**Background**

People who film house tours, workshops and small events want moving shots through rooms, close to people and furniture. They need a 2-inch cinewhoop: a small quadcopter with guarded propellers, flown through goggles from a live analog picture. We plan 5,000 a year.

**Goals**

- Cruise for 6 minutes on one pack.
- Full thrust of at least three times the flying weight, to stop and climb quickly.
- Camera angle adjustable from level to at least 25° up.
- Survive a 1 m drop on a hard floor in flying trim.
- USB reached without tools; propellers changed with one driver.
- Factory cost, without pack, under 70 US dollars.

**Constraints**

- At most 200 g ready to fly and 145 mm wide.
- Propellers 51 mm across, guarded all round.
- Indoor use, in rooms up to 30 °C.
- Pack: four lithium-polymer cells, 14.8 V, 650 mAh, 75 g, 30 mm wide, with an XT30 connector and a 15 mm strap.
- Camera: 14 mm nano size, M2 holes in its sides.
- Video transmitter: 5.8 GHz, drawing 5 W, 27 mm square board, M2 holes on a 20 mm square. Its antenna has a 2.2 mm stem.
- Flight board: M2 mounts on a 25.5 mm square, 42.5 mm over the ears, so that owners can fit a replacement.
- USB Type-C for set-up.

The maker is a small model-aircraft firm. It has assembly benches, printers, a router and a laser, and buys from ordinary trade suppliers of machined, moulded, cast, stamped and sheet-metal parts, composites, springs, circuit boards and standard hardware.

# The design

**What the rooms ask for**

I put the aircraft at 95 g without its pack, so 170 g flying. Hover then takes 0.170 × 9.81 = 1.67 N, or 0.42 N a rotor. At the 200 g limit, three times the weight is 5.9 N, or 1.5 N a rotor. A 1 m drop at 170 g brings 1.7 J, which will usually land on a rim, a foot or the antenna.

The pack is the largest lump, so I place it first. Hung between the left and right ducts it needs 62 + 30 + 62 = 154 mm, which is too wide. It therefore goes on top, crosswise, over the centre.

That favours a flat deck with the motors hanging below it and the propellers lowest. With the propellers above the arms, their wash would strike the arms. An open-rotor sum gives the air 0.55 of its disc speed 13 mm above the propeller and 1.45 of it 13 mm below, so an arm underneath would have about seven times the drag. The price is that propellers and screws face the floor. Four feet keep the belly 5 mm up and the propeller screws about 13 mm up.

**A bay between four ducts**

The rotor axes stand 62 mm apart lengthwise and 68 mm across. With rims of 31 mm radius the guard is 130 mm wide. The throat radius is 26.5 mm and the propeller's 25.5 mm. The blade tips run just above the throat, where the rim opens in a rounded lip, so the gap there is a little over 1 mm at its narrowest.

The duct walls carry on upward between the rotors and enclose a bay for the electronics. It measures only 36 mm across the diagonals. The flight board is 42.5 mm over its ears, so set square it would run into the ducts. Moving the rotors out would add about 5 mm to the width. I turn the board 45° instead, and its ears point to nose, tail and sides, where there is room. The transmitter is turned the same way on the belly cover, its hot side toward slots in that cover. Vents in the duct walls let the propellers draw air past the board.

**Two plastics, because one must bend and one must not**

The guard has to take knocks, so it is polycarbonate with 1.5 mm walls, hollow toward the floor. Ducts, bay, nose, tail and feet are one injection moulding. Side slides form the vents, and most faces along the pull have about 1° of draft. Cable notches open upward, so wires are laid in and not threaded.

Motors mounted on polycarbonate would sit on soft arms. They get a separate deck. A routed carbon plate would be stiffer, but it needs added strap loops and board standoffs, and machine time for every piece. At 5,000 a year the cost aim decides for a deck moulded in PA6 with 30% glass, with bridges and studs in the same shot.

A bare arm, 8 × 2.2 mm, has a second moment of 7 mm⁴. A rib 3.8 mm wide and 2.6 mm high raises that to about 49 mm⁴. Full thrust at the 46 mm arm gives 1.9 × 46 = 87 N mm, or about 5 MPa with the braces ignored, so in flight stiffness governs; the drop test must show that the arms hold. I estimate that the arms bend at 220 Hz and twist at 520 Hz in damp nylon, on either side of the 390 Hz of hover. Throttle changes still pass through 13,200 and 31,200 rpm, where they may shake the picture. Trial flights must settle that before release; if the picture suffers, the arms' ribs must change.

**Drive**

I estimate 1.9 N from the five-bladed propeller at 50,000 rpm for 13 mN m. Thrust goes with speed squared, so hover is 50,000 × √(0.42/1.9) = 23,500 rpm and 2.9 mN m.

The motor is an outrunner with a 13 mm stator, nine teeth and twelve poles. It gives 1.74 mN m per ampere: 8.7 mN m rated at 5 A and 13.9 peak at 8 A. Hover takes 1.7 A and full throttle 7.5 A, so full throttle is for bursts only. No reducer is needed. At 5,500 rpm per volt the unloaded speed would be 81,400 rpm, and the processor caps it at 50,000.

The field turns at 50,000/60 × 6 = 5 kHz, so the stator is 17 stamped sheets of 0.2 mm. Two 1.5 × 4 × 2 mm ball bearings stand 5.9 mm apart between centres in a turned aluminium base. Thrust pushes the bell toward the deck, and a flange on the shaft passes it to the lower bearing. The clip at the top only keeps the bell from dropping out. Base and cap are 7075, because their M2 threads are only about 2 mm deep.

**Camera, antenna and wires**

The camera hangs on two M2 screws through the nose walls, with stepped silicone washers that damp it and hold its angle. The sill ahead of it stops the tilt at level and at 30°. A polycarbonate hood slides on to the screw heads. The antenna sits in a soft TPU bracket, so that a landing on it bends the bracket.

Each motor's three leads are taped along its arm and enter the bay through a notch. The 18 AWG battery leads have a cable tie behind their notch; a pull on the plug loads the duct wall and not the solder. Transmitter and USB leads have different plugs, six-way and four-way, because the first carries pack voltage. These leads and the coax have loops that let the belly cover down by 25 mm.

**Building and opening it**

Camera, bracket and antenna go into the guard. Motors, board and battery leads are built on to the deck, where the board's underside stays open for soldering. The deck is lowered and screwed down, the camera plugged in and the hood fitted. The belly cover follows with transmitter and USB socket, then the propellers. Changing a motor means opening hood and belly to unplug the leads, lifting the deck and unsoldering three wires, which I accept for the weight saved in connectors.

**Check against the brief**

- **Flight time: missed with a sensible reserve.** The pack holds 14.8 × 0.65 = 9.6 Wh. At an estimated 90 W, 6 minutes takes 9.0 Wh, almost all of it. Stopping at 20% left gives 5.1 minutes. Before release the cruise draw must come down to 9.6 × 0.8 / 0.1 = 77 W; thinner blades are the first thing to test, though they are harder to mould.
- **Thrust: to be tested.** 4 × 1.9 = 7.6 N is 4.6 times the weight at 170 g. At rated motor torque it is about three times.
- **Camera angle: met**, level to 30°.
- **1 m drop: to be tested**, on rim, feet, hood and antenna.
- **USB and propellers: met.** The socket's mouth is flush in the belly, and two M2 socket screws hold each propeller.
- **Flying weight: met by estimate**, 170 g; to be weighed.
- **Width: met**, 130 mm.
- **Guard: met.** A closed rim surrounds each 51 mm propeller.
- **Rooms at 30 °C: to be tested.** I expect the board at about 75 °C in hover and above 100 °C after a pack at full throttle. It depends on the propellers' air, so bench running needs a fan. As the pack lies just above, the processor must be set to take the throttle back toward hover, never below it, when the board passes a limit still to be found by test before release, and to keep the transmitter at low power whenever the propellers stand still; neither setting is in the model yet. Long climbs may then lose thrust; if a quick climb no longer gets three times the weight, the duct walls need larger vents.
- **Pack, camera, transmitter, antenna, flight board and USB: met.** The 30 mm pack has 31.7 mm between the bridges, and the strap's way is 15.6 mm wide. The camera's washers stand 13.6 mm apart when free and grip its 14 mm body; the transmitter's bosses are on a 20 mm square. The board's studs are on a 25.5 mm square, in a bay over 43 mm long and wide for its 42.5 mm. The bracket's 2.12 mm bore grips the 2.2 mm stem.
- **Cost: not shown.** Parts, moulds and assembly time must be priced and summed against the 70 dollars before release. The moulded deck with its built-in bridges and studs, the one-piece guard and the bought camera and transmitter serve it.

Two more points stay open. The pack has no fuse, so the plug is the only isolator. A short after a crash could start a fire, so the instructions must tell the pilot to pull the plug at once after every crash. Aircraft of this kind carry no fuse, as one that blew in flight would drop them. I have yet to ask the firm whether it agrees to this. The propeller blades are 1.15 mm thick so that they fill in the mould, which costs some efficiency. The model doesn't yet have the lower cruise draw that is due before release: it still has these blades and the estimated 90 W.

design.py (build123d, millimetres) builds the pieces and their assembly, and ends with product, the parts list, where each made piece names the folder of its shop programs. Its other words: bodies: what moves as one, the first standing still; joins: how the copies of a body hold; joints: a tree, each at 0 in the pose drawn; holds_by: the pair that keeps a setting, or hand, or load; flexible: thin and springy; stops: copies that meet at the end of a range; cables: drawn only; order: each copy with the way it comes from, and how far; show: about six seconds of the product at work; yearly: how many are made in a year; spec: the ratings, loads, sizes and flows of such a product; drives: what moves each axis; tools: tool points with their payload; balances: it walks, flies, swims or balances; tolerances: datums, sizes and fits that matter, by piece. Part 1 of 2:

FILE: design.py
"""The nose points to -x, its left side is -y."""

import functools
import math

from build123d import *


LOW = (Align.CENTER, Align.CENTER, Align.MIN)
HIGH = (Align.CENTER, Align.CENTER, Align.MAX)
DRAFT = 1
LEAN = math.tan(math.radians(DRAFT))
SHUT_OFF = 3.5  # the draft where a mould's halves shut on each other

# Rotors: name, side along x, side along y, spin seen from above (1 anticlockwise), angle of the first blade
ROTOR_X, ROTOR_Y = 31, 34
ROTORS = [("front left", -1, -1, -1, 197), ("front right", -1, 1, 1, 150), ("rear right", 1, 1, -1, 20), ("rear left", 1, -1, 1, 345)]
AXES = [(sx * ROTOR_X, sy * ROTOR_Y) for _, sx, sy, _, _ in ROTORS]
ARM_L = math.hypot(ROTOR_X, ROTOR_Y)

# Guard
WALL = 1.5
CORNER_R, ROOT_R, POCKET_R = WALL / 2, 0.4, 1.1  # inside corners between walls, at the roots of ribs and bosses, and upright in pockets
RIM_R, THROAT_R, LIP_R = 31, 26.5, 29.2
RIM_Z, LIP_Z, RIM_TOP, RIM_EDGE = 14.8, 16.2, 19, 0.9
RIM_SEAM = (216, 0.4)  # bearing from the front left rotor, and width; the same on the right
SIDE_BLEND, NOSE_BLEND, TAIL_BLEND = 12, 30, 45
DECK_Z, KEEL_Z = 30, 6.5
KEEL_FRONT, KEEL_REAR, KEEL_SIDE = (-20, -42), (31, 40, 48), (27.5, 47.7, 52)
KEEL_KNEE = 11.3
KEEL_VENT_X, KEEL_VENT_Z = (-13, -8), (7.8, 10.4)
PYLON_ROWS = [(LIP_Z - 0.7, 43), (RIM_TOP, 39), (22.5, 35), (26, 31.6), (DECK_Z, 28.6)]  # height, tip from the centre
PYLON_R, PYLON_FLANK = 4, 50
NOSE_HALF, NOSE_X, NOSE_WALL_X, CHIN_X, CHIN_Z = 10.8, -50.2, -32.5, -62, 16
SILL_X, SILL_Z = -51.5, 21.5
CHIN_WINDOW = (-58.5, -52.5, 7)  # from, to, half width
BUTTRESS_ROWS = [(LIP_Z - 0.5, 18.5), (RIM_TOP, 15), (SILL_Z, 12.2)]  # height, half width
TAIL_HALF, TAIL_TAPER, TAIL_FLARE = 7.7, 6, 13
TAIL_CURVE = [(48, DECK_Z), (49.8, 23.8), (53.4, RIM_TOP - 0.4)]
TAIL_WALL_X, TAIL_SLOT, TAIL_CORE = 41.8, 4.6, (47.8, 21.5)  # the cheeks beside the slot are cored from below to this x and z
BAY_OPENING = (-25, 24.5, 22)  # front, rear, half width of the bay's open top
FOOT_ROWS, END_FOOT_HALF = [(0, 3.2), (11.5, 6), (RIM_Z, 8.4)], 6.9  # height, half width
FOOT_FRONT, FOOT_REAR, FOOT_DEPTH, FOOT_RAKE = -39.6, 43.7, 3.5, 0.3  # outer faces upright, not splayed
VENT_X, VENT_Z = (9.3, 21.5), (19.6, 25.6)
VENT_BARS, VENT_PITCH, VENT_BAR, VENT_LEAN, VENT_END = 5, 2.5, 1.2, 30, 86
NOTCH_X, NOTCH_Z = (8.9, 18.6), 27.3
LEAD_NOTCH_OFF, LEAD_NOTCH_W, LEAD_NOTCH_Z = 7.2, 4.6, 26.7  # beside the rear right arm; passes the battery leads but not their tie
BOSS_D, PILOT_D, PILOT_DEPTH = 4.2, 1.7, 7.5
SIDE_POSTS, REAR_POST, NOSE_BOSS, TAIL_BOSS = [(0, -24.4), (0, 24.4)], (27.8, 0), (-29.2, 0), (38, 0)
BRACKET_SCREWS, BRACKET_PILOT = [(46.4, -2.2), (46.4, 2.2)], (1.6, 4.8)  # from below, through the tail slot's floor
LEAD_WAY_Y, LEAD_WAY_W, LEAD_WAY_Z = 3.7, 2.2, 25  # open channels from the bay, into which camera lead and coax are laid from above

# Deck and what lies on it
DECK_T, DECK_EDGE, DECK_LOWER_EDGE = 2.2, 0.5, 0.4
DECK_TOP = DECK_Z + DECK_T
DECK_FRONT, DECK_REAR, DECK_SIDE = -31.5, 47.8, 28.6
ARM_W, BRACE_W, BRACE_ROOT = 8, 3.6, (30.5, 5.5)
BRACE_ENDS = [(35, 0), (38.4, 2.7)]  # along the arm and off it toward the spine: the brace widens toward the motor
# Ribs under arms and braces: the arms bend at 220 Hz and twist at 520 Hz in damp nylon, a quarter higher in dry, either side of the 390 Hz of hovering
RIB_H, ARM_RIB, ARM_RIB_END, BRACE_RIB, BRACE_RIB_FROM, RIB_CORE = 2.6, (-0.3, 3.5), 39.5, 2, 0.16, 3.6
TAPE_AT, TAPE_W, TAPE_T = 26.5, 5, 0.15
MOTOR_PAD, MOTOR_PAD_R, CLIP_HOLE = 7.6, 3, 3.8
BRIDGE_X, BRIDGE_W, BRIDGE_H = 17.5, 3.2, 5.5
BRIDGE_L, BRIDGE_LEG, BRIDGE_TOP = 18.6, 1.5, 2.2  # takes a 15 mm battery strap
BRIDGE_BEVEL, TAIL_HOLE = 1, (44.5, 0)
CLEAR_D, SINK_D, MOTOR_SUNK = 2.2, 4, 0.1
STUD_D, STUD_H, INSERT_D, INSERT_L, INSERT_HOLE = 5.4, 3, 3, 3, 3.9
STUB_POCKET_D, STUB_POCKET_DEPTH = 4.6, 0.7  # in the underside, over the stub of the guard's sprue on the rear post
BOOT_HOLE, BOOT_HOLE_D = (12.2, 0), 3  # over the main board's boot button
PAD_L, PAD_W, PAD_R, PAD_T, PAD_Y = 17, 10, 3, 2, 14.5

# Hood
HOOD_FRONT, HOOD_REAR, HOOD_HALF, HOOD_WALL = -49.9, -31.8, 12.3, 1.4
HOOD_END_LEAN = 3.1  # both ends lean, so that the mould shuts across their openings
HOOD_BROW, HOOD_VISOR, HOOD_SLOPE, HOOD_BEVEL = 37.3, 35, 11, 3
HOOD_ARCH = (-42.3, 24, 5.9)  # x, z, radius
HOOD_WEB, HOOD_EYE = (-40.4, 12), 4.3  # rear edge and outer face of the web in each arch; its eye is open to the rear and slides on to the camera screw's head
HOOD_RIBS, HOOD_VENT = (-43, -37), (-39.8, 3.6, 6)
HOOD_TAB, HOOD_TAB_W, HOOD_TAB_T = -26.2, 7, 1.3

# Belly cover
COVER_T, COVER_FRONT, COVER_REAR, COVER_SIDE = 1.4, -19.8, 31, 27.5
COVER_SLOTS, COVER_SLOT = 5, (15, 1.8, 3.4)  # length, width, pitch
VTX_X, VTX_HOLES, VTX_BOSS_H, COVER_PILOT = -3, 20, 3, 4.5  # 20 x 20 M2 stack pattern
USB_X, USB_SCREWS, USB_BOARD = 22.6, [(17.4, -4.2), (17.4, 4.2)], (15.2, 25.2, 6.5)  # the socket's board: from, to, half width
USB_SHELL, USB_MOUTH, USB_H, USB_PLAY = (8.94, 3.16), (8.34, 2.56), 5.5, 0.4  # USB Type-C receptacle; its mouth is flush with the belly

# Antenna and bracket
ANTENNA_AT, ANTENNA_ANGLE = (66.7, 31.8), 38
STEM_D, STEM_L, STEM_GRIP = 2.2, 14.4, 0.08
FERRULE_D, FERRULE_L = 2.8, 1.1  # at the stem's end, snaps in behind the sleeve
SLIT_W, SLEEVE_MOUTH = 1.4, 0.5  # the coax is laid in through the slit, which opens as the ferrule passes
ANTENNA_SEAM = 6.4
BRACKET_HALF, CHEEK_T, CHEEK_EDGE, SLEEVE_D = TAIL_SLOT, 2, 0.5, 4.4
BRACKET_SIDE = [(42.7, RIM_TOP), (55.4, RIM_TOP), (66.4, 35.9), (56.3, 38.5), (46.6, 24.8), (42, 24.8), (42, RIM_TOP + 0.7)]
BRACKET_EYE, BRACKET_KEY = (59, 33.6, 4.4), (56.3, 28.3, 2, 4)

# Motor 1303.5, 9 teeth and 12 poles; heights from its mounting face
MOTOR_PCD, FLANGE_T, LOBE_D, FLANGE_HUB = 9, 2.1, 3.3, 7.4  # four M2 on a 9 mm circle
SHOULDER_D, TUBE_D, TUBE_END, STEP_D = 6.2, 5.2, 8, 3.2
BEARING_D, BEARING_B, SHAFT_D = 4, 2, 1.5
BEARING_AT, BEARING_SEAT, JOURNAL_D = (0.1, TUBE_END - BEARING_B), BEARING_D + 0.02, SHAFT_D - 0.005  # bonded outside, a slip fit inside
STATOR_D, STATOR_AT, SHEET_T, SHEETS, TEETH = 13, 4.3, 0.2, 17, 9
STATOR_BORE, YOKE_D, TOOTH_W, SHOE_R, SLOT_GAP = TUBE_D + 0.04, 6.9, 1.3, 5.85, 1
KEY_D = 0.6  # a notch in the bore, by which the sheets line up on the stacking mandrel
COAT_T, COAT_R = 0.1, (3.15, 6.3)  # epoxy on the slots and both end faces, between these radii
COIL_R, COIL_T, COIL_END = (3.7, 5.5), (0.5, 0.8), 0.7  # a coil is two layers thick at its root and three at the shoe
BELL_D, BELL_BORE, BELL_AT, BELL_H = 16.3, 14.8, 4, 5  # the ring's wall carries half a pole's flux at under 1.7 T
POLES, MAGNET_R, MAGNET_W, MAGNET_H = 12, 6.73, 3, 4
COMB_H, COMB_GAP = 0.8, MAGNET_W + 0.05  # teeth on the cap's spigot, which space the magnets and take their torque
SPIGOT_D, SPIGOT_H, CAP_RIM, CAP_SEAT, CAP_SEAT_D, CAP_RECESS_D, CAP_FLOOR = BELL_BORE + 0.03, 0.8, 0.3, 10.8, 9.6, 13.5, 8.8
CAP_BORE, COLLAR_D = 2, 2.02  # the shaft is pressed in by a collar, H7/s6, as no reamer is under 2
CAP_LEAD_IN, SHAFT_FLANGE = 0.15, 2.5  # the flange ends the pressing, and carries the thrust from the cap to the bearing's inner ring
CAP_WINDOWS, WINDOW_R, WINDOW_W, WINDOW_ARC = 6, 5.7, 2, 26
SHAFT_FROM, SHAFT_L, GROOVE_D, GROOVE_W = -1.6, 16, 1.2, 0.5  # the groove is the narrowest blade's width
CLIP_T, CLIP_D = 0.3, 2.9  # DIN 6799 size 1.2
WASHER_D, WASHER_T, END_FLOAT = 2.4, 0.3, 0.05  # the shim is picked to leave this float
GROOVE_AT = BEARING_AT[0] - WASHER_T - CLIP_T - END_FLOAT

# Propeller, 51 mm; rows of radius, chord, pitch angle and sweep
PROP_R, BLADES, HUB_D, HUB_H, HUB_EDGE, PROP_SCREWS = 25.5, 5, 9.2, 4, 0.6, 5
BLADE_ROWS = [(3.6, 4.2, 28, 0), (7, 6, 31, 0.2), (11, 7.6, 25, 0.5), (16, 8.2, 19.5, 0.5), (21, 7.6, 15.5, 0), (24, 6.4, 13.5, -0.6), (25.8, 4.4, 13, -1.2)]
BLADE_T, BLADE_NOSE, BLADE_TAIL = 1.15, 1.7, 1.2
BLADE_TRAIL, BLADE_CAMBER = 0.25, 0.04
NOSE_FORM, TAIL_FORM = [(0.1, 0.45), (0.4, 0.82), (1, 1)], [(1, 0.92), (0.5, 0.68)]  # share of the length from the edge, share of the thickness

# Main board, in its own frame, which is turned 45 degrees; 25.5 x 25.5 M2 whoop pattern
BOARD_HOLES, BOARD_TIP, BOARD_T, FORK_D, FORK_MOUTH, BOARD_TURN = 25.5, 21.25, 1.2, 3, 2.6, 45
BOARD_EDGE = 15.6
DAMPER_L, DAMPER_D, DAMPER_COLLAR = 6.6, 4.4, 1.6
DAMPER_Z = DECK_Z - STUD_H - DAMPER_L
BOARD_Z = DECK_Z - STUD_H - DAMPER_COLLAR - BOARD_T
# Every lead is soldered from the underside, which is open while the board is on the deck
PHASE_ROW, PHASE_PITCH = (-0.4, 9.8), 3.9  # first pad of the row that faces a motor; the row runs toward a side ear
PHASE_TURNS = {"front left": 90, "front right": 0, "rear right": 270, "rear left": 180}
BATTERY_PADS, BATTERY_HOLE = [(13.4, -4.2), (14, -8.6)], 2.1  # plus, minus
CAMERA_PADS = [(-14.5, 6), (-14.5, 7.4), (-14.5, 8.8)]  # 5 V, ground, video
VTX_PADS = [(-3.2 - k * 1.3, 14.5) for k in range(4)]  # supply, ground, video, control
USB_PADS = [(4.4 + k * 1.3, -14.5) for k in range(4)]  # 5 V, data minus, data plus, ground
AERIAL_PAD = (-9, 10.4)
CAP_D, CAP_L, CAP_DROP, CAP_END, CAP_LEG, CAP_PITCH, CAP_HOLE = 8, 12, 5.3, 8, 0.6, 3.5, 0.8  # 8 mm radial can, along the product's x
CAP_BEND, CAP_BED = 1.6, (0, 6, 3)  # its legs turn up this far behind it; x, length and width of its bed of adhesive

# Camera, transmitter and plug
CAMERA_AT, CAMERA_TILT, TILT_RANGE = (-44, 26), 10, 30
CAMERA_W, CAMERA_BODY, LENS_D, LENS_END = 14, (-3.5, 2.5), 9, 6.2  # 14 mm nano camera with M2 side holes
ISOLATOR_T, ISOLATOR_D, SEAT_Y, SEAT_D = 1, 4.4, 9.8, 4.4
ISOLATOR_NECK, ISOLATOR_SQUEEZE = (2.9, 1.5), 0.2  # the neck sits in the nose's wall and keeps the washer on the pivot
VTX_W, VTX_T = 27, 1
VTX_SOCKET, VTX_COAX = (-11.2, 0), (11.2, -4)
VTX_SOCKET_W = 8.5  # six ways at 1 mm pitch, so that its plug, which carries the pack's voltage, can't enter the USB board's four-way socket
VTX_Z, COVER_Z = KEEL_Z + VTX_BOSS_H, KEEL_Z - COVER_T
PLUG_AT, PLUG_ANGLE, LEAD_Y, LEAD_D = (50.6, 56), 47, 12, 2.2
SLEEVE_FROM, SLEEVE_L = 19, 12  # from the plug, along the lead
TIE_AT, TIE_SLOPE = (17, 27.6), 15  # the tie on the battery leads, behind their notch: along the rear right arm, height
TIE_W, TIE_T, TIE_HEAD = 1.8, 0.8, (3.2, 2.4, 3.2)
PHASE_D, SIGNAL_D, COAX_D = 1.1, 0.6, 1.1
PHASE_OFF = -2.2  # the middle one of a motor's leads, beside the arm's rib
SHRINK_AT, SHRINK_L, SHRINK_SLOPE = (39.4, 27.3), 6.4, 16  # the sleeve on a motor's leads: along the arm, height


def tapered(sketch, z0, z1, taper=DRAFT):
    """A sketch drawn from z0 to z1, narrowing on the way."""
    solid = Solid.extrude_taper(sketch.face(), (0, 0, abs(z1 - z0)), taper)
    return Pos(0, 0, z0) * (solid if z1 > z0 else solid.mirror(Plane.XY))


def turned(points):
    """The solid of a profile of (radius, z) about Z."""
    with BuildPart() as part:
        with BuildSketch(Plane.XZ):
            Polygon(*points, align=None)
        revolve(axis=Axis.Z)
    return part.part


def across(points, half=70):
    """A side profile of (x, z) drawn across the whole width."""
    with BuildPart() as part:
        with BuildSketch(Plane.XZ):
            Polygon(*points, align=None)
        extrude(amount=half, both=True)
    return part.part


def upright(edges):
    return [edge for edge in edges if abs((edge % 0.5).Z) > 0.9]


def level(edges, z):
    return [edge for edge in edges if all(abs((edge @ t).Z - z) < 0.01 for t in (0, 0.5, 1))]


def at_rotors(shape):
    return [Pos(x, y) * shape for x, y in AXES]


def on_arm(axis, along, off=0, z=0):
    """A point by its distance along the arm to a rotor, and off the arm's middle toward the spine."""
    out = Vector(axis).normalized()
    return out * along + out.cross(Vector(0, 0, math.copysign(1, axis[0] * axis[1]))) * off + Vector(0, 0, z)


def arm_place(axis, along, off=0, z=0):
    """A frame on an arm, its X toward the rotor."""
    return Pos(on_arm(axis, along, off, z)) * Rot(0, 0, math.degrees(math.atan2(axis[1], axis[0])))


def rim_plan(inset):
    """Four rings, joined by a concave blend at the nose, the tail and each side."""
    r = RIM_R - inset
    nose, tail = (ROTOR_X + math.sqrt((RIM_R + b) ** 2 - ROTOR_Y**2) for b in (NOSE_BLEND, TAIL_BLEND))
    blends = [(Vector(-nose, 0), NOSE_BLEND), (Vector(0, -side_blend_y()), SIDE_BLEND), (Vector(tail, 0), TAIL_BLEND), (Vector(0, side_blend_y()), SIDE_BLEND)]
    with BuildSketch() as plan:
        with BuildLine():
            for k, (centre, radius) in enumerate(blends):
                before, after, beyond = Vector(AXES[1 - k]), Vector(AXES[-k]), blends[(k + 1) % 4][0]
                start, end = (ring + (centre - ring).normalized() * r for ring in (before, after))
                ThreePointArc(start, centre - centre.normalized() * (radius + inset), end)
                ThreePointArc(end, after + after.normalized() * r, after + (beyond - after).normalized() * r)
        make_face()
    return plan.sketch


def side_blend_y():
    return ROTOR_Y + math.sqrt((RIM_R + SIDE_BLEND) ** 2 - ROTOR_X**2)


def duct(inset):
    """The air of one duct; with an inset, the duct and its wall."""
    low, high = KEEL_Z - 1, DECK_Z + 3
    radius = lambda z: THROAT_R + inset + (z - RIM_Z) * LEAN
    return turned([(0, low), (radius(low), low), (radius(high), high), (0, high)])


def inlet(inset):
    """The rounded lip at the top of a duct."""
    with BuildPart() as part:
        with BuildSketch(Plane.XZ):
            with BuildLine():
                if inset:
                    Polyline((0, LIP_Z - 1), (THROAT_R + inset - 0.5, LIP_Z - 0.6), (LIP_R + inset * 0.1, RIM_TOP - inset + 0.3), (0, RIM_TOP), close=True)
                else:
                    lip = RadiusArc((THROAT_R - 0.1, LIP_Z - 0.3), (LIP_R + 0.4, RIM_TOP + 0.05), 3.9)
                    Polyline(lip @ 1, (LIP_R + 0.4, RIM_TOP + 1), (0, RIM_TOP + 1), (0, LIP_Z - 0.3), lip @ 0)
            make_face()
        revolve(axis=Axis.Z)
    return part.part


def pylon_plan(tip, inset):
    """A blunt wedge toward each side."""
    a, r = math.radians(PYLON_FLANK), PYLON_R - inset
    x, y = r * math.cos(a), tip - PYLON_R + r * math.sin(a)
    wide = (23, y - (23 - x) / math.tan(a))
    with BuildSketch() as plan:
        with BuildLine():
            for s in (1, -1):
                ThreePointArc((-x * s, y * s), (0, (tip - PYLON_R + r) * s), (x * s, y * s))
                Polyline((x * s, y * s), (wide[0] * s, wide[1] * s), (wide[0] * s, -wide[1] * s), (x * s, -y * s))
        make_face()
    return plan.sketch


def pylons(inset):
    return Solid.make_loft([Pos(0, 0, z) * pylon_plan(tip - inset * 0.45, inset).wire() for z, tip in PYLON_ROWS])


def tail_flank(inset):
    """The air beside the tail on the left: its wall is upright at the deck and sweeps out on to the ring."""
    top = DECK_Z + 1
    with BuildPart() as part:
        with BuildSketch(Plane.YZ):
            with BuildLine():
                sweep_out = CenterArc((-TAIL_HALF - TAIL_FLARE, top), TAIL_FLARE + inset, -2, -60)
                toe = sweep_out @ 1 + (sweep_out % 1) * 14
                Polyline(sweep_out @ 1, toe, (-40, toe.Y), (-40, top + 1), ((sweep_out @ 0).X, top + 1), sweep_out @ 0)
            make_face()
        extrude(amount=30)
    return Pos(ROTOR_X - 1, 0) * Rot(0, 0, TAIL_TAPER) * part.part


def tail(inset):
    with BuildPart() as part:
        with BuildSketch(Plane.XZ):
            with BuildLine():
                if inset:
                    end = TAIL_WALL_X - inset
                    Polyline((20, LIP_Z - 0.8), (end + 0.25, LIP_Z - 0.8), (end, DECK_Z), (20, DECK_Z), close=True)
                else:
                    back = ThreePointArc(*TAIL_CURVE)
                    Polyline(back @ 1, (TAIL_CURVE[2][0], LIP_Z - 0.6), (20, LIP_Z - 0.6), (20, DECK_Z), back @ 0)
            make_face()
        extrude(amount=22, both=True)
        for s in (1, -1) if inset else ():
            add(Pos(0, s * (END_FOOT_HALF + 0.1 + 8)) * tapered(rounded_plan(TAIL_WALL_X - 4, TAIL_CORE[0], 8, 0.5), LIP_Z - 0.8, TAIL_CORE[1]))
        add([tail_flank(inset), mirror(tail_flank(inset), Plane.XZ, mode=Mode.PRIVATE)], mode=Mode.SUBTRACT)
    return part.part


def rounded_plan(x0, x1, half, radius):
    with BuildSketch() as plan:
        with Locations(((x0 + x1) / 2, 0)):
            RectangleRounded(x1 - x0, 2 * half, radius)
    return plan.sketch


def nose(inset):
    """The camera's walls and the chin ramp ahead of them; with an inset, the hollow under the chin and behind the camera."""
    drop = inset * 1.15
    if inset:
        chin = [(CHIN_X, RIM_Z - 2), (CHIN_X, CHIN_Z - drop), (SILL_X, SILL_Z - drop), (SILL_X + 0.14, RIM_Z - 2)]
        back = [(NOSE_WALL_X + inset - 0.28, RIM_Z - 1), (NOSE_WALL_X + inset, DECK_Z), (-20, DECK_Z), (-20, RIM_Z - 1)]
        sides = [across(chin), across(back)]
    else:
        sides = [across([(CHIN_X - 1, RIM_Z), (CHIN_X - 1, CHIN_Z - 0.52), (SILL_X, SILL_Z), (NOSE_X - 0.6, SILL_Z + 2.5), (NOSE_X + 0.3, DECK_Z), (-20, DECK_Z), (-20, RIM_Z)])]
    plan = tapered(rounded_plan(CHIN_X + inset, -14, NOSE_HALF - inset, 3 - inset), RIM_Z - inset, DECK_Z + 1)
    return [plan & side for side in sides]


def sill_back():
    """The sill ends the tilt both ways: the lens lies on it when level, and the body meets its back at full tilt."""
    a = math.radians(TILT_RANGE)
    return CAMERA_AT[0] - CAMERA_BODY[1] * math.cos(a) - CAMERA_W / 2 * math.sin(a)


def pocket_front():
    """The camera pocket's front at its mouth."""
    return sill_back() - (DECK_Z + 1 - SILL_Z) * LEAN


def camera_walls():
    """The camera's pocket with the walls round it."""
    return tapered(rounded_plan(pocket_front() - WALL * 1.4, NOSE_WALL_X + WALL - 0.1, NOSE_HALF + 2 * WALL, 0.8), DECK_Z + 1, RIM_Z - WALL)


def camera_pocket():
    """The room in the nose, open to the top and above the sill; it narrows to the isolators' seats."""
    top, half, seat_x = DECK_Z + 1, NOSE_HALF - WALL, CAMERA_AT[0] - ISOLATOR_D / 2 - 0.4
    seat = CAMERA_W / 2 + ISOLATOR_T + (top - CAMERA_AT[1]) * LEAN
    side = [(pocket_front(), half), (seat_x - (half - seat), half), (seat_x, seat), (NOSE_WALL_X - 0.1, seat)]
    with BuildPart() as part:
        with BuildSketch(Plane.XY.offset(top)) as plan:
            Polygon(*[(x, -y) for x, y in side], *side[::-1], align=None)
            with Locations(*AXES[:2]):
                Circle(THROAT_R + WALL, mode=Mode.SUBTRACT)
            fillet(plan.vertices(), POCKET_R)
        extrude(amount=RIM_Z + WALL - top)
        draft(part.faces().sort_by(Axis.Z)[1:-1], Plane.XY.offset(top), -DRAFT)
        fillet(part.edges().group_by(Axis.Z)[0], CORNER_R)
        add(tapered(rounded_plan(SILL_X - 3, SILL_X + 3.5, half - 0.4, 0.5), top, SILL_Z))
    return part.part


@functools.cache
def guard_room():
    """The hollow that is open toward the floor: grooves under the rims, webs, pylons, bay, tail and chin."""
    with BuildPart() as upper:
        add([pylons(WALL), tail(WALL), nose(WALL)[1]])
        with Locations((0, 0, DECK_Z - WALL)):
            Box(200, 200, 5, align=LOW, mode=Mode.SUBTRACT)
        add(tapered(rounded_plan(BAY_OPENING[0], BAY_OPENING[1], BAY_OPENING[2], 1), LIP_Z, DECK_Z + 1))
    with BuildPart() as chin:
        add(nose(WALL)[0])
        fillet(chin.edges() - chin.faces().sort_by(Axis.Z)[0].edges() - upright(chin.edges().filter_by_position(Axis.X, CHIN_X, CHIN_WINDOW[0])), CORNER_R)
    with BuildPart() as room:
        add(tapered(rim_plan(WALL), RIM_Z, RIM_TOP - WALL))
        add(at_rotors(inlet(WALL)), mode=Mode.SUBTRACT)
        add(camera_walls(), mode=Mode.SUBTRACT)
        add([upper.part, chin.part])
        add(at_rotors(duct(WALL)), mode=Mode.SUBTRACT)
        fillet([e for e in level(room.edges(), DECK_Z - WALL) if not BAY_OPENING[0] < (e @ 0.5).X < BAY_OPENING[1]], CORNER_R)
    return room.part


@functools.cache
def guard_skin():
    with BuildPart() as skin:
        add(tapered(rim_plan(0), RIM_Z, RIM_TOP))
        fillet(skin.edges().group_by(Axis.Z)[-1], RIM_EDGE)
        add(at_rotors(inlet(0)), mode=Mode.SUBTRACT)
        add([pylons(0), tail(0), *nose(0)])
        add(Solid.make_loft([Pos(0, 0, z) * rounded_plan(NOSE_X - 0.5 - (SILL_Z - z) * 0.1, -38, half, 1.5).wire() for z, half in BUTTRESS_ROWS]))
        add(at_rotors(duct(0)), mode=Mode.SUBTRACT)
    return skin.part


def belly():
    """The blunt wedge under the rim that bounds the keel."""
    side = across([(KEEL_FRONT[1], RIM_Z), (KEEL_FRONT[0], KEEL_Z), (KEEL_REAR[0], KEEL_Z), (KEEL_REAR[1], KEEL_Z + 1.2), (KEEL_REAR[2], RIM_Z)])
    half = list(zip(KEEL_SIDE, (KEEL_Z, KEEL_KNEE, RIM_Z)))
    front = Rot(0, 0, 90) * across([(-y, z) for y, z in half[::-1]] + half)
    return side & front


def keel():
    """The duct walls go on below the rim toward the belly."""
    return [wall & belly() for wall in at_rotors(duct(WALL) - duct(0))]


def foot_rib(root, top):
    """The rib behind a foot whose outer face is x = 0; it runs toward +x."""
    rows = [(0, FOOT_DEPTH), (root, FOOT_DEPTH + root * FOOT_RAKE), (top, FOOT_DEPTH + root * FOOT_RAKE + (top - root) * LEAN)]
    return Solid.make_loft([Pos(0, 0, z) * rounded_plan(0.5, deep, WALL / 2 + z * LEAN * 0.7, 0.3).wire() for z, deep in rows], ruled=True)


def end_foot(top, rib_top):
    """The foot at nose or tail: a tapered blade with its rib."""
    rows = [FOOT_ROWS[0], (RIM_Z, END_FOOT_HALF), (top, END_FOOT_HALF + (top - RIM_Z) * LEAN)]
    blade = Solid.make_loft([Pos(0, 0, z) * rounded_plan(-z * LEAN, WALL + z * LEAN, half, 0.4).wire() for z, half in rows], ruled=True)
    with BuildPart() as foot:
        add(blade)
        add(foot_rib(12, rib_top))
        fillet(upright(foot.edges(Select.NEW)), CORNER_R + 0.05)
    return foot.part


def side_foot():
    """The left foot: the side blend's wall, carried down to the floor."""
    r, slim = SIDE_BLEND, RIM_Z * LEAN
    shell = turned([(r + slim, 0), (r + slim + WALL, 0), (r + WALL + slim * 2.2, RIM_TOP - 1), (r + 0.8, RIM_TOP - 1), (r + 0.8, RIM_Z), (r, RIM_Z)])
    (_, tip), (knee_z, knee), (_, root) = FOOT_ROWS
    with BuildPart() as foot:
        with BuildSketch(Plane.XZ.offset(side_blend_y() - 5)) as front:
            with BuildLine():
                shin = Line((tip, 0), (knee, knee_z))
                TangentArc((knee, knee_z), (root, RIM_Z), tangent=shin % 1)
                Polyline((root, RIM_Z), (root + 0.1, RIM_TOP), (0, RIM_TOP))
                Line((0, 0), (tip, 0))
                mirror(about=Plane.YZ)
            make_face()
            fillet(front.vertices().group_by(Axis.Y)[0], 0.8)
        extrude(amount=-12)
        add(Pos(0, -side_blend_y()) * shell, mode=Mode.INTERSECT)
        add(Pos(0, r + slim - side_blend_y()) * Rot(0, 0, 90) * foot_rib(12, RIM_TOP - 1))
        fillet(upright(foot.edges(Select.NEW)), CORNER_R + 0.05)
    return foot.part


def rooted(foot, ceiling, radius):
    """A foot with its root rounded where it hangs from the given part of the rim's underside."""
    z = RIM_TOP - WALL
    with BuildPart() as root:
        add(foot)
        with Locations((0, 0, z)):
            Box(140, 140, 0.3, align=LOW)
        fillet(level(root.edges(Select.NEW), z), radius)
        extrude(Pos(0, 0, z - 1) * ceiling, amount=1.4, mode=Mode.INTERSECT)
    return foot + root.part


def side_ceiling():
    """The web behind the left foot, between its two ducts."""
    with BuildSketch() as web:
        with Locations((0, -side_blend_y())):
            Circle(SIDE_BLEND + 10)
            Circle(SIDE_BLEND + 1, mode=Mode.SUBTRACT)
        Rectangle(2 * FOOT_ROWS[2][1] - 1.2, 2 * side_blend_y(), mode=Mode.INTERSECT)
        with Locations(*AXES):
            Circle(THROAT_R + WALL + 0.3, mode=Mode.SUBTRACT)
    return web.sketch


def post(z0, z1):
    """A screw boss that hangs from z1 down to z0."""
    return turned([(0, z0), (BOSS_D / 2, z0), (BOSS_D / 2 + (z1 - z0) * LEAN * 0.7, z1), (0, z1)])


@functools.cache
def vents():
    """Slanted slots in the four duct walls of the bay, drawn along Y."""
    (x0, x1), (z0, z1) = VENT_X, VENT_Z
    with BuildSketch() as slots:
        with Locations(((x0 + x1) / 2, (z0 + z1) / 2)):
            Trapezoid(x1 - x0, z1 - z0, VENT_END)
            with GridLocations(VENT_PITCH, 0, VENT_BARS, 1):
                Rectangle(VENT_BAR, 20, rotation=VENT_LEAN, mode=Mode.SUBTRACT)
    rear = [Solid.extrude(Plane.XZ.offset(4) * face, (0, -20, 0)) for face in slots.faces()]
    left = rear + [slot.mirror(Plane.YZ) for slot in rear]
    return left + [slot.mirror(Plane.XZ) for slot in left]


def keel_vent(depth):
    """The window in the front left keel wall, which lets air in beside the transmitter; drawn along Y."""
    (x0, x1), (z0, z1) = KEEL_VENT_X, KEEL_VENT_Z
    with BuildPart() as vent:
        with BuildSketch(Plane.XZ.offset(11)):
            with Locations(((x0 + x1) / 2, (z0 + z1) / 2)):
                RectangleRounded(x1 - x0, z1 - z0, 0.5)
        extrude(amount=depth)
    return vent.part


def rim_seams():
    """A fine upright groove in each front rim."""
    bearing, width = RIM_SEAM
    seam = Pos(AXES[0]) * Rot(0, 0, bearing) * Pos(RIM_R, 0, RIM_Z - 1) * Solid.make_cylinder(width / 2, RIM_TOP - RIM_Z + 2)
    return [seam, seam.mirror(Plane.XZ)]


def camera_seat(side):
    """A recess for the head of the camera's screw and a hole for the isolator's neck, drawn along Y."""
    neck = ISOLATOR_NECK[0] / 2
    seat = turned([(0, SEAT_Y - 2.3), (neck, SEAT_Y - 2.3), (neck, SEAT_Y), (SEAT_D / 2, SEAT_Y), (SEAT_D / 2 + 0.1, 16), (0, 16)])
    return Pos(CAMERA_AT[0], 0, CAMERA_AT[1]) * Rot(-90 * side, 0, 0) * seat


@functools.cache
def guard_notches():
    """The ways for ribs and cables through the bay's walls, open toward the top."""
    notch = lambda plan, floor: tapered(plan, DECK_Z + 1, floor, SHUT_OFF)
    arms = [Pos(0, sy * 14.5) * notch(rounded_plan(*sorted(sx * x for x in NOTCH_X), 8, 0.5), NOTCH_Z) for sx in (1, -1) for sy in (1, -1)]
    ways = [Pos(0, s * LEAD_WAY_Y) * notch(rounded_plan(*ends, LEAD_WAY_W / 2, 0.5), LEAD_WAY_Z)
            for s, ends in ((-1, (NOSE_WALL_X - 2, BAY_OPENING[0] + 1.5)), (1, (BAY_OPENING[1] - 1.5, TAIL_WALL_X + 2.2)))]
    return [*arms, arm_place(AXES[2], ARM_L - THROAT_R, LEAD_NOTCH_OFF) * notch(rounded_plan(-2, 3, LEAD_NOTCH_W / 2 + 0.3, 0.5), LEAD_NOTCH_Z), *ways]


def guard_pilots():
    """The holes for the deck's screws."""
    pilot = turned([(0, 0), (PILOT_D / 2 - 0.08, 0), (PILOT_D / 2, PILOT_DEPTH), (PILOT_D / 2, PILOT_DEPTH + 1), (0, PILOT_DEPTH + 1)])
    return [Pos(x, y, DECK_Z - PILOT_DEPTH) * pilot for x, y in (*SIDE_POSTS, NOSE_BOSS, TAIL_BOSS)]


def tail_slot():
    """The antenna bracket's seat."""
    with BuildPart() as slot:
        add(tapered(rounded_plan(TAIL_WALL_X - 0.15, 60, TAIL_SLOT + 0.15, POCKET_R), DECK_Z + 1, RIM_TOP))
        fillet(slot.edges().group_by(Axis.Z)[0], CORNER_R)
    return slot.part


def guard_openings():
    """What is open toward the top: camera pocket, chin window, tail slot, cable notches and screw holes."""
    holes = [Pos(x, y, RIM_TOP - WALL - 0.5) * Solid.make_cylinder(CLEAR_D / 2, WALL + 1) for x, y in BRACKET_SCREWS]
    return [camera_pocket(), tapered(rounded_plan(*CHIN_WINDOW, 1.5), SILL_Z + 1, RIM_Z), tail_slot(), *guard_notches(), *guard_pilots(), *holes]


@functools.cache
def make_guard():
    """Ducts, bay, pylons, nose, tail and feet in one moulding."""
    top = DECK_Z - WALL / 2
    with BuildPart() as guard:
        add(guard_skin())
        add(guard_room(), mode=Mode.SUBTRACT)
        add(Pos(FOOT_FRONT, 0) * end_foot(RIM_Z + 0.6, RIM_Z + 0.6))
        fillet(level(guard.edges(Select.NEW), RIM_Z), CORNER_R)
        add(keel())
        left_foot = rooted(side_foot(), side_ceiling(), CORNER_R)
        add([left_foot, left_foot.mirror(Plane.XZ)])
        rear_foot = Pos(FOOT_REAR, 0) * Rot(0, 0, 180) * end_foot(RIM_TOP - 0.7, top)
        add(rooted(rear_foot, rounded_plan(TAIL_WALL_X - 1.2, FOOT_REAR + 1.7, END_FOOT_HALF - 0.1, 0.1), ROOT_R))  # ends where the heads of the bracket's screws begin
        with Locations(*SIDE_POSTS, REAR_POST):
            add(post(KEEL_Z, top))
        fillet(level(guard.edges(Select.NEW), DECK_Z - WALL), ROOT_R)
        with Locations(NOSE_BOSS, TAIL_BOSS):
            add(post(DECK_Z - PILOT_DEPTH - 1.2, top))
        with Locations(*[(x, y, KEEL_Z) for x, y in (*SIDE_POSTS, REAR_POST)]):
            Cone(PILOT_D / 2, PILOT_D / 2 - 0.08, PILOT_DEPTH, align=LOW, mode=Mode.SUBTRACT)
        for opening in (*guard_openings(), *vents(), keel_vent(12), keel_vent(12).mirror(Plane.XZ), *rim_seams(), camera_seat(-1), camera_seat(1)):
            add(opening, mode=Mode.SUBTRACT)
    return guard.part


def star_plan(front, rear, side):
    """What lies between the four ducts, with rounded ends at the pylons."""
    with BuildSketch() as plan:
        add(pylon_plan(side, 0))
        with Locations(((front + rear) / 2, 0)):
            Rectangle(rear - front, 22)
        with Locations((front, 0)):
            Rectangle(30, 60, align=(Align.MAX, Align.CENTER), mode=Mode.SUBTRACT)
        with Locations(*AXES):
            Circle(THROAT_R + 0.2, mode=Mode.SUBTRACT)
    return plan.sketch


def strip(start, end, width):
    with BuildSketch() as plan:
        run = Vector(end) - Vector(start)
        with Locations(Vector(start) + run / 2):
            SlotCenterToCenter(run.length, width, rotation=math.degrees(math.atan2(run.Y, run.X)))
    return plan.sketch


def motor_holes():
    return [(x + dx * MOTOR_PCD / 2, y + dy * MOTOR_PCD / 2) for x, y in AXES for dx, dy in ((1, 0), (0, 1), (-1, 0), (0, -1))]


def on_board(x, y, z=0):
    """A point of the main board in the product."""
    return Vector(x, y, BOARD_Z + z).rotate(Axis.Z, BOARD_TURN)


def stack_holes(spacing):
    """A square pattern turned 45 degrees."""
    r = spacing / math.sqrt(2)
    return [(r, 0), (0, r), (-r, 0), (0, -r)]


def bridge_slots():
    """The strap's way under each bridge, drawn along X."""
    with BuildPart() as slot:
        with BuildSketch(Plane.YZ.offset(BRIDGE_X - BRIDGE_W)) as way:
            with Locations((0, DECK_T)):
                Rectangle(BRIDGE_L - 2 * BRIDGE_LEG, BRIDGE_H - BRIDGE_TOP, align=(Align.CENTER, Align.MIN))
            fillet(way.vertices().group_by(Axis.Y)[-1], 0.5)
        extrude(amount=2 * BRIDGE_W)
    return [slot.part, slot.part.mirror(Plane.YZ)]


def brace_root(axis):
    x, y = axis
    return Vector(math.copysign(BRACE_ROOT[0] - (x < 0) * 1.4, x), math.copysign(BRACE_ROOT[1], y))


def deck_ribs():
    """The arms' ribs cross under the middle; each brace's rib runs from the duct wall into its arm's."""
    with BuildSketch() as plan:
        Circle(ARM_W / 2 + 0.5)
        for axis in AXES:
            add(Face(Wire.make_polygon([on_arm(axis, along, ARM_RIB[k]) for along, k in ((0, 0), (ARM_RIB_END, 0), (ARM_RIB_END, 1), (0, 1))])))
            root, end = brace_root(axis), on_arm(axis, *BRACE_ENDS[1])
            add(strip(root + (end - root) * BRACE_RIB_FROM, end, BRACE_RIB))
    return plan.sketch


@functools.cache
def make_deck():
    """Four braced motor arms on a spine, with two strap bridges above, and ribs and the board's studs below."""
    with BuildPart() as deck:
        with BuildSketch() as plan:
            add(star_plan(DECK_FRONT, ROTOR_X + 2, DECK_SIDE))
            end = TAIL_HALF - (DECK_REAR - ROTOR_X + 1) * math.tan(math.radians(TAIL_TAPER))
            Polygon((ROTOR_X - 1, -TAIL_HALF), (DECK_REAR, -end), (DECK_REAR, end), (ROTOR_X - 1, TAIL_HALF), align=None)
            for x, y in AXES:
                add(strip((0, 0), (x * 0.93, y * 0.93), ARM_W))
                root, ends = brace_root((x, y)), [on_arm((x, y), *end) for end in BRACE_ENDS]
                add([*(strip(root, end, BRACE_W) for end in ends), Face(Wire.make_polygon([root, *ends]))])
            with Locations(*AXES):
                side = (MOTOR_PAD - MOTOR_PAD_R) * math.sqrt(2) + 2 * MOTOR_PAD_R
                RectangleRounded(side, side, MOTOR_PAD_R, rotation=45)
            fillet([v for wire in plan.face().inner_wires() for v in wire.vertices()], 0.6)
            fillet(plan.vertices().group_by(Axis.X)[-1], 1.5)
        extrude(amount=DECK_T)
        chamfer(deck.edges().group_by(Axis.Z)[-1], DECK_EDGE)
        chamfer(deck.edges().group_by(Axis.Z)[0], DECK_LOWER_EDGE)
        add(tapered(deck_ribs(), 0, -RIB_H))
        Cone(RIB_CORE / 2 + RIB_H * LEAN, RIB_CORE / 2, RIB_H, align=HIGH, mode=Mode.SUBTRACT)
        with Locations(REAR_POST):
            Cone(STUB_POCKET_D / 2 + 0.2, STUB_POCKET_D / 2, STUB_POCKET_DEPTH, align=LOW, mode=Mode.SUBTRACT)
        with BuildSketch(Plane.XY.offset(DECK_T - DECK_EDGE)):
            with Locations((-BRIDGE_X, 0), (BRIDGE_X, 0)):
                Rectangle(BRIDGE_W + 0.1, BRIDGE_L + 0.1)
        extrude(amount=BRIDGE_H + DECK_EDGE, taper=1)
        chamfer(deck.edges().group_by(Axis.Z)[-1].filter_by(Axis.X), BRIDGE_BEVEL)
        chamfer(deck.edges().group_by(Axis.Z)[-1].filter_by(Axis.Y), 0.4)
        add(bridge_slots(), mode=Mode.SUBTRACT)
        with Locations(*stack_holes(BOARD_HOLES)):
            Cone(STUD_D / 2 - 0.05, STUD_D / 2, STUD_H, align=HIGH)
        with Locations(*[(x, y, -STUD_H) for x, y in stack_holes(BOARD_HOLES)]):
            Cylinder(INSERT_D / 2, INSERT_L, align=LOW, mode=Mode.SUBTRACT)
            Cylinder(CLEAR_D / 2, INSERT_HOLE, align=LOW, mode=Mode.SUBTRACT)
        with BuildSketch():
            with Locations(*AXES):
                Circle(CLIP_HOLE / 2)
            with Locations(NOSE_BOSS, TAIL_HOLE):
                Circle(CLEAR_D / 2)
            with Locations(BOOT_HOLE):
                Circle(BOOT_HOLE_D / 2)
        extrude(amount=DECK_T, mode=Mode.SUBTRACT)
        with Locations(*[(x, y, DECK_T) for x, y in (*SIDE_POSTS, TAIL_BOSS)]):
            CounterSinkHole(CLEAR_D / 2, SINK_D / 2, DECK_T, 90)
        with Locations(*[(x, y, DECK_T) for x, y in motor_holes()]):
            CounterSinkHole(CLEAR_D / 2, SINK_D / 2 + MOTOR_SUNK, DECK_T, 90)
    return deck.part


def hood_roof(x, drop=0):
    return HOOD_BROW - (x - HOOD_FRONT) * math.tan(math.radians(HOOD_SLOPE)) - drop


def hood_body(inset):
    """A bevelled roof on two cheeks; with an inset, the room under it, which runs out at both ends."""
    sections = []
    for x in (HOOD_FRONT - 1 - inset, HOOD_REAR + 1 + inset):
        top, half, low = hood_roof(x, inset), HOOD_HALF - inset, SILL_Z - inset
        eave = hood_roof(x, HOOD_BEVEL + inset * 0.41)
        side = [(half, low), (half - (eave - low) * LEAN, eave), (half - HOOD_BEVEL + inset * 0.59, top)]
        sections.append(Wire.make_polygon([(x, y, z) for y, z in side] + [(x, -y, z) for y, z in side[::-1]]))
    return Solid.make_loft(sections, ruled=True)


def hood_ends():
    """What lies between the hood's two leaning ends."""
    lean = math.tan(math.radians(HOOD_END_LEAN))
    front, rear = (lambda z: (HOOD_FRONT + (z - DECK_Z - 1) * lean, z)), (lambda z: (HOOD_REAR - (z - DECK_Z - 1) * lean, z))
    low, high = SILL_Z - 3, HOOD_BROW + 1
    return across([front(low), rear(low), rear(high), front(high)])


def hood_arch():
    """The arch in both cheeks, in front of the duct wall."""
    x, z, r = HOOD_ARCH
    with BuildPart() as arch:
        with BuildSketch(Plane.XZ):
            with BuildLine():
                bow = CenterArc((x, z), r, 85, 93)
                Polyline(bow @ 1, (x - r - 0.15, SILL_Z - 2), (HOOD_REAR + 3, SILL_Z - 2), (HOOD_REAR + 3, z + r - 1.2), bow @ 0)
            make_face()
        extrude(amount=HOOD_HALF + 20, both=True)
    return arch.part


def hood_eyes():
    with BuildPart() as eyes:
        with BuildSketch(Plane.XZ):
            SlotCenterPoint((HOOD_WEB[0] - 1.5, CAMERA_AT[1]), CAMERA_AT, HOOD_EYE)
        extrude(amount=HOOD_HALF + 1, both=True)
    return eyes.part


@functools.cache
def make_hood():
    """The cover over the camera, in the product's frame."""
    with BuildPart() as hood:
        add(hood_body(0))
        add(hood_ends(), mode=Mode.INTERSECT)
        with BuildPart(mode=Mode.SUBTRACT):
            add(hood_body(HOOD_WALL))
            add(across([(HOOD_FRONT - 3, HOOD_VISOR), (HOOD_FRONT + HOOD_WALL + 0.2, HOOD_VISOR), (HOOD_FRONT + HOOD_WALL + 0.3, HOOD_BROW), (HOOD_FRONT - 3, HOOD_BROW)]), mode=Mode.SUBTRACT)
            for x in HOOD_RIBS:
                for s in (1, -1):
                    add(Pos(0, s * 11) * tapered(rounded_plan(x - 0.65, x + 0.65, 3.4, 0.3), HOOD_BROW, DECK_Z), mode=Mode.SUBTRACT)
            add(across([(HOOD_REAR - HOOD_WALL, DECK_TOP), (HOOD_REAR + 3, DECK_TOP), (HOOD_REAR + 3, HOOD_BROW), (HOOD_REAR - HOOD_WALL - 0.1, HOOD_BROW)]), mode=Mode.SUBTRACT)
        web = across([(HOOD_FRONT - 1, SILL_Z - 3), (HOOD_WEB[0] - 0.2, SILL_Z - 3), (HOOD_WEB[0], DECK_TOP), (HOOD_FRONT - 1, DECK_TOP)], HOOD_WEB[1])
        add([hood_arch() - web, hood_eyes()], mode=Mode.SUBTRACT)
        add(tapered(rounded_plan(HOOD_REAR - 1, HOOD_TAB, HOOD_TAB_W / 2, 0.6), DECK_TOP, DECK_TOP + HOOD_TAB_T))
        with Locations((*NOSE_BOSS, DECK_TOP + HOOD_TAB_T)):
            CounterSinkHole(CLEAR_D / 2, SINK_D / 2, HOOD_TAB_T, 90)
        add(hood_vent(), mode=Mode.SUBTRACT)
    return hood.part


def hood_vent():
    x, length, width = HOOD_VENT
    return tapered(rounded_plan(x - length / 2, x + length / 2, width / 2, 1), HOOD_BROW, hood_roof(x, 2.2))


def cover_bosses():
    """x, y and top of the bosses for the transmitter and the USB socket."""
    return [(VTX_X + x, y, COVER_T + VTX_BOSS_H) for x, y in stack_holes(VTX_HOLES)] + [(x, y, USB_H) for x, y in USB_SCREWS]


@functools.cache
def make_belly_cover():
    """Closes the bay and carries the transmitter and the USB socket; z = 0 is its outer face."""
    with BuildPart() as cover:
        with BuildSketch() as plan:
            add(star_plan(COVER_FRONT, COVER_REAR, COVER_SIDE))
            fillet(plan.vertices().group_by(Axis.X)[0] + plan.vertices().group_by(Axis.X)[-1], 1.5)
        extrude(amount=COVER_T)
        chamfer(cover.edges().group_by(Axis.Z)[0], 0.4)
        with BuildSketch():
            with Locations(Pos(VTX_X, 0) * Rot(0, 0, BOARD_TURN)):
                with GridLocations(0, COVER_SLOT[2], 1, COVER_SLOTS):
                    SlotOverall(*COVER_SLOT[:2])
            with Locations((USB_X, 0)):
                SlotOverall(*(size + USB_PLAY for size in USB_SHELL), rotation=90)
        extrude(amount=COVER_T, mode=Mode.SUBTRACT)
        for x, y, top in cover_bosses():
            with Locations((x, y, top)):
                Cone(BOSS_D / 2, BOSS_D / 2 - 0.06, top - COVER_T, align=HIGH)
                Cone(PILOT_D / 2 - 0.05, PILOT_D / 2, COVER_PILOT, align=HIGH, mode=Mode.SUBTRACT)
        with Locations(*[Pos(x, y) * Rot(180, 0, 0) for x, y in (*SIDE_POSTS, REAR_POST)]):
            CounterSinkHole(CLEAR_D / 2, SINK_D / 2, COVER_T, 90)
    return cover.part


ANTENNA_PLACE = Pos(ANTENNA_AT[0], 0, ANTENNA_AT[1]) * Rot(0, 90 - ANTENNA_ANGLE, 0)


def stem_bore():
    r = (STEM_D - STEM_GRIP) / 2
    return turned([(0, -STEM_L - 0.5), (r, -STEM_L - 0.5), (r, -2 * SLEEVE_MOUTH), (r + SLEEVE_MOUTH, 0), (r + SLEEVE_MOUTH, 1), (0, 1)])

def bracket_gap():
    """The gap between the bracket's cheeks, in which the coax bends toward the tail, and the sleeve's slit; the gap's shoulder takes the stem's ferrule."""
    floor = [(ANTENNA_PLACE.inverse() * Pos(x, 0, z)).position for x, z in ((22.6, 44.6), (38, 24.9), (47, 24.9), (50.8, 20.4), (55, 20.4))]
    over = SLEEVE_D / 2 + 0.4
    side = [*[(p.X, p.Z) for p in floor], (FERRULE_D / 2 + 0.1, -STEM_L), (-over, 0.07 - STEM_L), (-over, 3), (-over - 25, 3)]
    slit = [(-over - 1, -STEM_L - 0.5), (-0.5, -STEM_L - 0.5), (-0.5, 1), (-over - 1, 1)]
    return across(side, BRACKET_HALF - CHEEK_T) + across(slit, SLIT_W / 2)


def bracket_pilots():
    """Where the two screw holes are drilled into the bracket's sole, in the antenna's frame."""
    return [ANTENNA_PLACE.inverse() * Pos(x, y, RIM_TOP) for x, y in BRACKET_SCREWS]


@functools.cache
def make_antenna_bracket():
    """Two cheeks and a slit sleeve that grips the antenna's stem; in the antenna's frame."""
    with BuildPart() as bracket:
        with BuildSketch(Plane(ANTENNA_PLACE.inverse() * Plane.XZ.location)) as side:
            Polygon(*BRACKET_SIDE, align=None)
            fillet(side.vertices().sort_by(Axis.Y)[-2:], 1.8)
            with Locations(BRACKET_EYE[:2]):
                Circle(BRACKET_EYE[2] / 2, mode=Mode.SUBTRACT)
            with Locations(BRACKET_KEY[:2]):
                SlotOverall(BRACKET_KEY[3], BRACKET_KEY[2], rotation=90, mode=Mode.SUBTRACT)
        extrude(amount=BRACKET_HALF, both=True)
        chamfer([edge for cheek in bracket.faces().filter_by(Axis.Y) for edge in cheek.outer_wire().edges()], CHEEK_EDGE)
        Cylinder(SLEEVE_D / 2, STEM_L - 0.5, align=HIGH)
        add([bracket_gap(), stem_bore()], mode=Mode.SUBTRACT)
        d, depth = BRACKET_PILOT
        with Locations(*bracket_pilots()):
            add(turned([(0, -1), (d / 2, -1), (d / 2, depth), (0, depth + d * 0.3)]), mode=Mode.SUBTRACT)
    return bracket.part


def make_battery_pad():
    with BuildPart() as pad:
        with BuildSketch():
            RectangleRounded(PAD_L, PAD_W, PAD_R)
        extrude(amount=PAD_T)
    return pad.part


def blade_edges(row, hand, wider=0):
    """Trailing edge, middle and leading edge of a blade's camber line."""
    r, chord, angle, sweep_by = row
    a = math.radians(angle)
    along, middle = Vector(0, hand * math.cos(a), math.sin(a)), Vector(r, hand * sweep_by, HUB_H / 2)
    return middle - along * (chord / 2 + wider), middle + Vector(0, 0, BLADE_CAMBER * chord), middle + along * (chord / 2 + wider)


def blade_section(row, hand):
    """An aerofoil about the camber line: an elliptical nose, and a tail that tapers to a thin trailing edge."""
    back, middle, front = blade_edges(row, hand)
    camber = lambda s: front + (back - front) * s + (middle - (front + back) / 2) * 4 * s * (1 - s)
    nose_end, tail_share = min(BLADE_NOSE / row[1], 0.3), BLADE_TAIL / row[1]
    shares = [*[(s * nose_end, t) for s, t in NOSE_FORM], *[(nose_end + (1 - tail_share - nose_end) * k / 3, 1) for k in (1, 2)], *[(1 - s * tail_share, t) for s, t in TAIL_FORM]]
    stations = [(s, t * BLADE_T) for s, t in shares] + [(1, BLADE_TRAIL)]
    face = lambda side: [(side * math.sqrt(s), camber(s) + Vector(0, 0, side * t / 2 / math.cos(math.radians(row[2])))) for s, t in stations]
    parameters, points = zip(*face(-1)[::-1], (0, front), *face(1))
    return Wire([Edge.make_spline(list(points), parameters=list(parameters)), Edge.make_line(points[-1], points[0])])


def blade(hand):
    return Solid.make_loft([blade_section(row, hand) for row in BLADE_ROWS]) & Pos(0, 0, -2) * Solid.make_cylinder(PROP_R, 9, Plane(origin=(0, 0, 0), x_dir=(-1, 0, 0)))


def propeller(hand):
    """z = 0 is the hub's lower face; hand 1 turns anticlockwise from above and blows downward."""
    with BuildPart() as prop:
        Cylinder(HUB_D / 2, HUB_H, align=LOW, rotation=(0, 0, 180))
        chamfer(prop.edges().filter_by(GeomType.CIRCLE), HUB_EDGE, HUB_EDGE / 2, reference=prop.faces().filter_by(GeomType.CYLINDER)[0])
        with PolarLocations(0, BLADES):
            add(blade(hand))
        Hole(SHAFT_D / 2)
        with GridLocations(PROP_SCREWS, 0, 2, 1):
            Hole(CLEAR_D / 2)
    return prop.part


@functools.cache
def make_propeller_ccw():
    return propeller(1)


@functools.cache
def make_propeller_cw():
    return propeller(-1)


def flange_plan():
    with BuildSketch() as plan:
        Circle(FLANGE_HUB / 2)
        for turn in (0, 90):
            SlotCenterToCenter(MOTOR_PCD, LOBE_D, rotation=turn)
        fillet([v for v in plan.vertices() if abs(Vector(v).length - FLANGE_HUB / 2) < 0.01 and min(abs(v.X), abs(v.Y)) > 0.1], 1.05)
    return plan.sketch


def make_motor_base():
    """A four-lobed flange and the tube that carries stator and bearings."""
    with BuildPart() as base:
        extrude(flange_plan(), amount=FLANGE_T)
        Cylinder(SHOULDER_D / 2, STATOR_AT, align=LOW)
        Cylinder(TUBE_D / 2, TUBE_END, align=LOW)
        chamfer(base.edges().group_by(Axis.Z)[-1], 0.15)
        Hole(STEP_D / 2)
        Cylinder(BEARING_SEAT / 2, BEARING_AT[0] + BEARING_B, align=LOW, mode=Mode.SUBTRACT)
        with Locations((0, 0, BEARING_AT[1])):
            Cylinder(BEARING_SEAT / 2, BEARING_B, align=LOW, mode=Mode.SUBTRACT)
        chamfer([e for e in base.edges().filter_by(GeomType.CIRCLE) if abs(e.radius - BEARING_SEAT / 2) < 0.001 and not 0.01 < e.center().Z < TUBE_END - 0.01], 0.15)
        with PolarLocations(MOTOR_PCD / 2, 4):
            Hole(1)
    return base.part


def slot_outline(beyond):
    """One winding slot about +X as (x, y, corner radius), its mouth carried out to the radius given."""
    half = math.pi / TEETH
    flank = lambda r: Vector(math.sqrt(r * r - TOOTH_W**2 / 4), -TOOTH_W / 2).rotate(Axis.Z, math.degrees(half))
    root, shoe = flank(YOKE_D / 2), flank(SHOE_R)
    side = [(root.X, root.Y, 0.25), (shoe.X, shoe.Y, 0.25), (SHOE_R + 0.05, SLOT_GAP / 2, 0.2), (beyond, SLOT_GAP / 2, 0.2)]
    return [(x, -y, r) for x, y, r in side] + side[::-1]


def stator_slot():
    with BuildSketch() as slot:
        corners = slot_outline(STATOR_D / 2 + 0.5)
        Polygon(*[c[:2] for c in corners], align=None)
        for x, y, r in corners:
            fillet(slot.vertices().sort_by_distance((x, y, 0))[0], r)
    return slot.sketch


def make_lamination():
    with BuildPart() as sheet:
        with BuildSketch():
            Circle(STATOR_D / 2)
            Circle(STATOR_BORE / 2, mode=Mode.SUBTRACT)
            with Locations((-STATOR_BORE / 2, 0)):
                Circle(KEY_D / 2, mode=Mode.SUBTRACT)
            with PolarLocations(0, TEETH):
                add(stator_slot(), mode=Mode.SUBTRACT)
        extrude(amount=SHEET_T)
    return sheet.part


def make_slot_insulation():
    """The epoxy between stack and wire; z = 0 is the stack's first face."""
    with BuildPart() as coat:
        with BuildSketch(Plane.XY.offset(-COAT_T)):
            Circle(COAT_R[1])
            Circle(COAT_R[0], mode=Mode.SUBTRACT)
            with PolarLocations(0, TEETH):
                add(offset(stator_slot(), -COAT_T, mode=Mode.PRIVATE), mode=Mode.SUBTRACT)
        extrude(amount=SHEETS * SHEET_T + 2 * COAT_T)
        with BuildSketch():
            Circle(STATOR_D / 2)
            with PolarLocations(0, TEETH):
                add(stator_slot(), mode=Mode.SUBTRACT)
        extrude(amount=SHEETS * SHEET_T, mode=Mode.SUBTRACT)
    return coat.part


def make_winding():
    """Nine coils and the ring of wire that links them; z = 0 is the stack's first face."""
    stack = SHEETS * SHEET_T
    wide, high = TOOTH_W + 2 * COAT_T, stack + 2 * COAT_T
    with BuildPart() as coil:
        for r, build in zip(COIL_R, COIL_T):
            with BuildSketch(Plane.YZ.offset(r)):
                with Locations((0, stack / 2)):
                    RectangleRounded(wide + 2 * build, high + 2 * COIL_END, 1)
        loft(ruled=True)
        with Locations((0, 0, stack / 2)):
            Box(STATOR_D, wide, high, mode=Mode.SUBTRACT)
    with BuildPart() as winding:
        with PolarLocations(0, TEETH, start_angle=180 / TEETH):
            add(coil.part)
        add(turned([(COIL_R[0] + 0.1, -COIL_END - 0.3), (COIL_R[0] + 0.7, -COIL_END - 0.3), (COIL_R[0] + 0.7, -0.4), (COIL_R[0] + 0.1, -0.4)]))
    return winding.part


def ring(outer, inner, height):
    with BuildPart() as part:
        Cylinder(outer / 2, height, align=LOW)
        Hole(inner / 2)
    return part.part


def make_flux_ring():
    return ring(BELL_D, BELL_BORE, BELL_H)


def make_magnet():
    with BuildPart() as magnet:
        with BuildSketch():
            Circle(BELL_BORE / 2 - 0.02)
            Circle(MAGNET_R, mode=Mode.SUBTRACT)
            Rectangle(BELL_D, MAGNET_W, align=(Align.MIN, Align.CENTER), mode=Mode.INTERSECT)
        extrude(amount=MAGNET_H)
    return magnet.part


def make_bell_cap():
    """The spoked end of the bell, in the motor's frame."""
    end, spigot, bore = BELL_AT + BELL_H, SPIGOT_D / 2, CAP_BORE / 2
    tips = end - SPIGOT_H - COMB_H
    with BuildPart() as cap:
        add(turned([(bore, CAP_FLOOR + CAP_LEAD_IN), (bore + CAP_LEAD_IN, CAP_FLOOR), (CAP_RECESS_D / 2, CAP_FLOOR), (CAP_RECESS_D / 2, tips), (spigot - 0.15, tips), (spigot, tips + 0.15),
                    (spigot, end), (BELL_D / 2, end), (BELL_D / 2, end + CAP_RIM), (CAP_SEAT_D / 2, CAP_SEAT), (bore, CAP_SEAT)]))
        with BuildSketch(Plane.XY.offset(tips)):
            with PolarLocations(MAGNET_R + 0.5, POLES):
                Rectangle(1.4, COMB_GAP)
        extrude(amount=COMB_H, mode=Mode.SUBTRACT)
        with GridLocations(PROP_SCREWS, 0, 2, 1):
            Hole(1)
        with BuildSketch(Plane.XY.offset(TUBE_END)):
            with PolarLocations(0, CAP_WINDOWS, start_angle=180 / CAP_WINDOWS):
                SlotArc(Edge.make_circle(WINDOW_R, start_angle=-WINDOW_ARC / 2, end_angle=WINDOW_ARC / 2), WINDOW_W)
        extrude(amount=4, mode=Mode.SUBTRACT)
    return cap.part


def make_motor_shaft():
    """In the motor's frame."""
    r, collar, end = JOURNAL_D / 2, COLLAR_D / 2, SHAFT_FROM + SHAFT_L
    with BuildPart() as shaft:
        add(turned([(0, SHAFT_FROM), (r - 0.15, SHAFT_FROM), (r, SHAFT_FROM + 0.15), (r, GROOVE_AT), (GROOVE_D / 2, GROOVE_AT), (GROOVE_D / 2, GROOVE_AT + GROOVE_W),
                    (r, GROOVE_AT + GROOVE_W), (r, TUBE_END), (SHAFT_FLANGE / 2, TUBE_END), (SHAFT_FLANGE / 2, CAP_FLOOR), (collar, CAP_FLOOR),
                    (collar, CAP_SEAT - 0.2), (collar - 0.1, CAP_SEAT - 0.1), (r, CAP_SEAT - 0.1), (r, end - 0.2), (r - 0.2, end), (0, end)]))
    return shaft.part


def make_bearing_outer():
    return ring(BEARING_D, 2.7, BEARING_B)


def make_bearing_inner():
    return ring(2.62, SHAFT_D, BEARING_B)


def make_shaft_washer():
    return ring(WASHER_D, SHAFT_D + 0.05, WASHER_T)


def make_shaft_clip():
    with BuildPart() as clip:
        with BuildSketch():
            Circle(CLIP_D / 2)
            Circle(GROOVE_D / 2, mode=Mode.SUBTRACT)
            Polygon((0, -0.5), (0.5, -0.5), (2, -1), (2, 1), (0.5, 0.5), (0, 0.5), align=None, mode=Mode.SUBTRACT)
        extrude(amount=CLIP_T)
    return clip.part
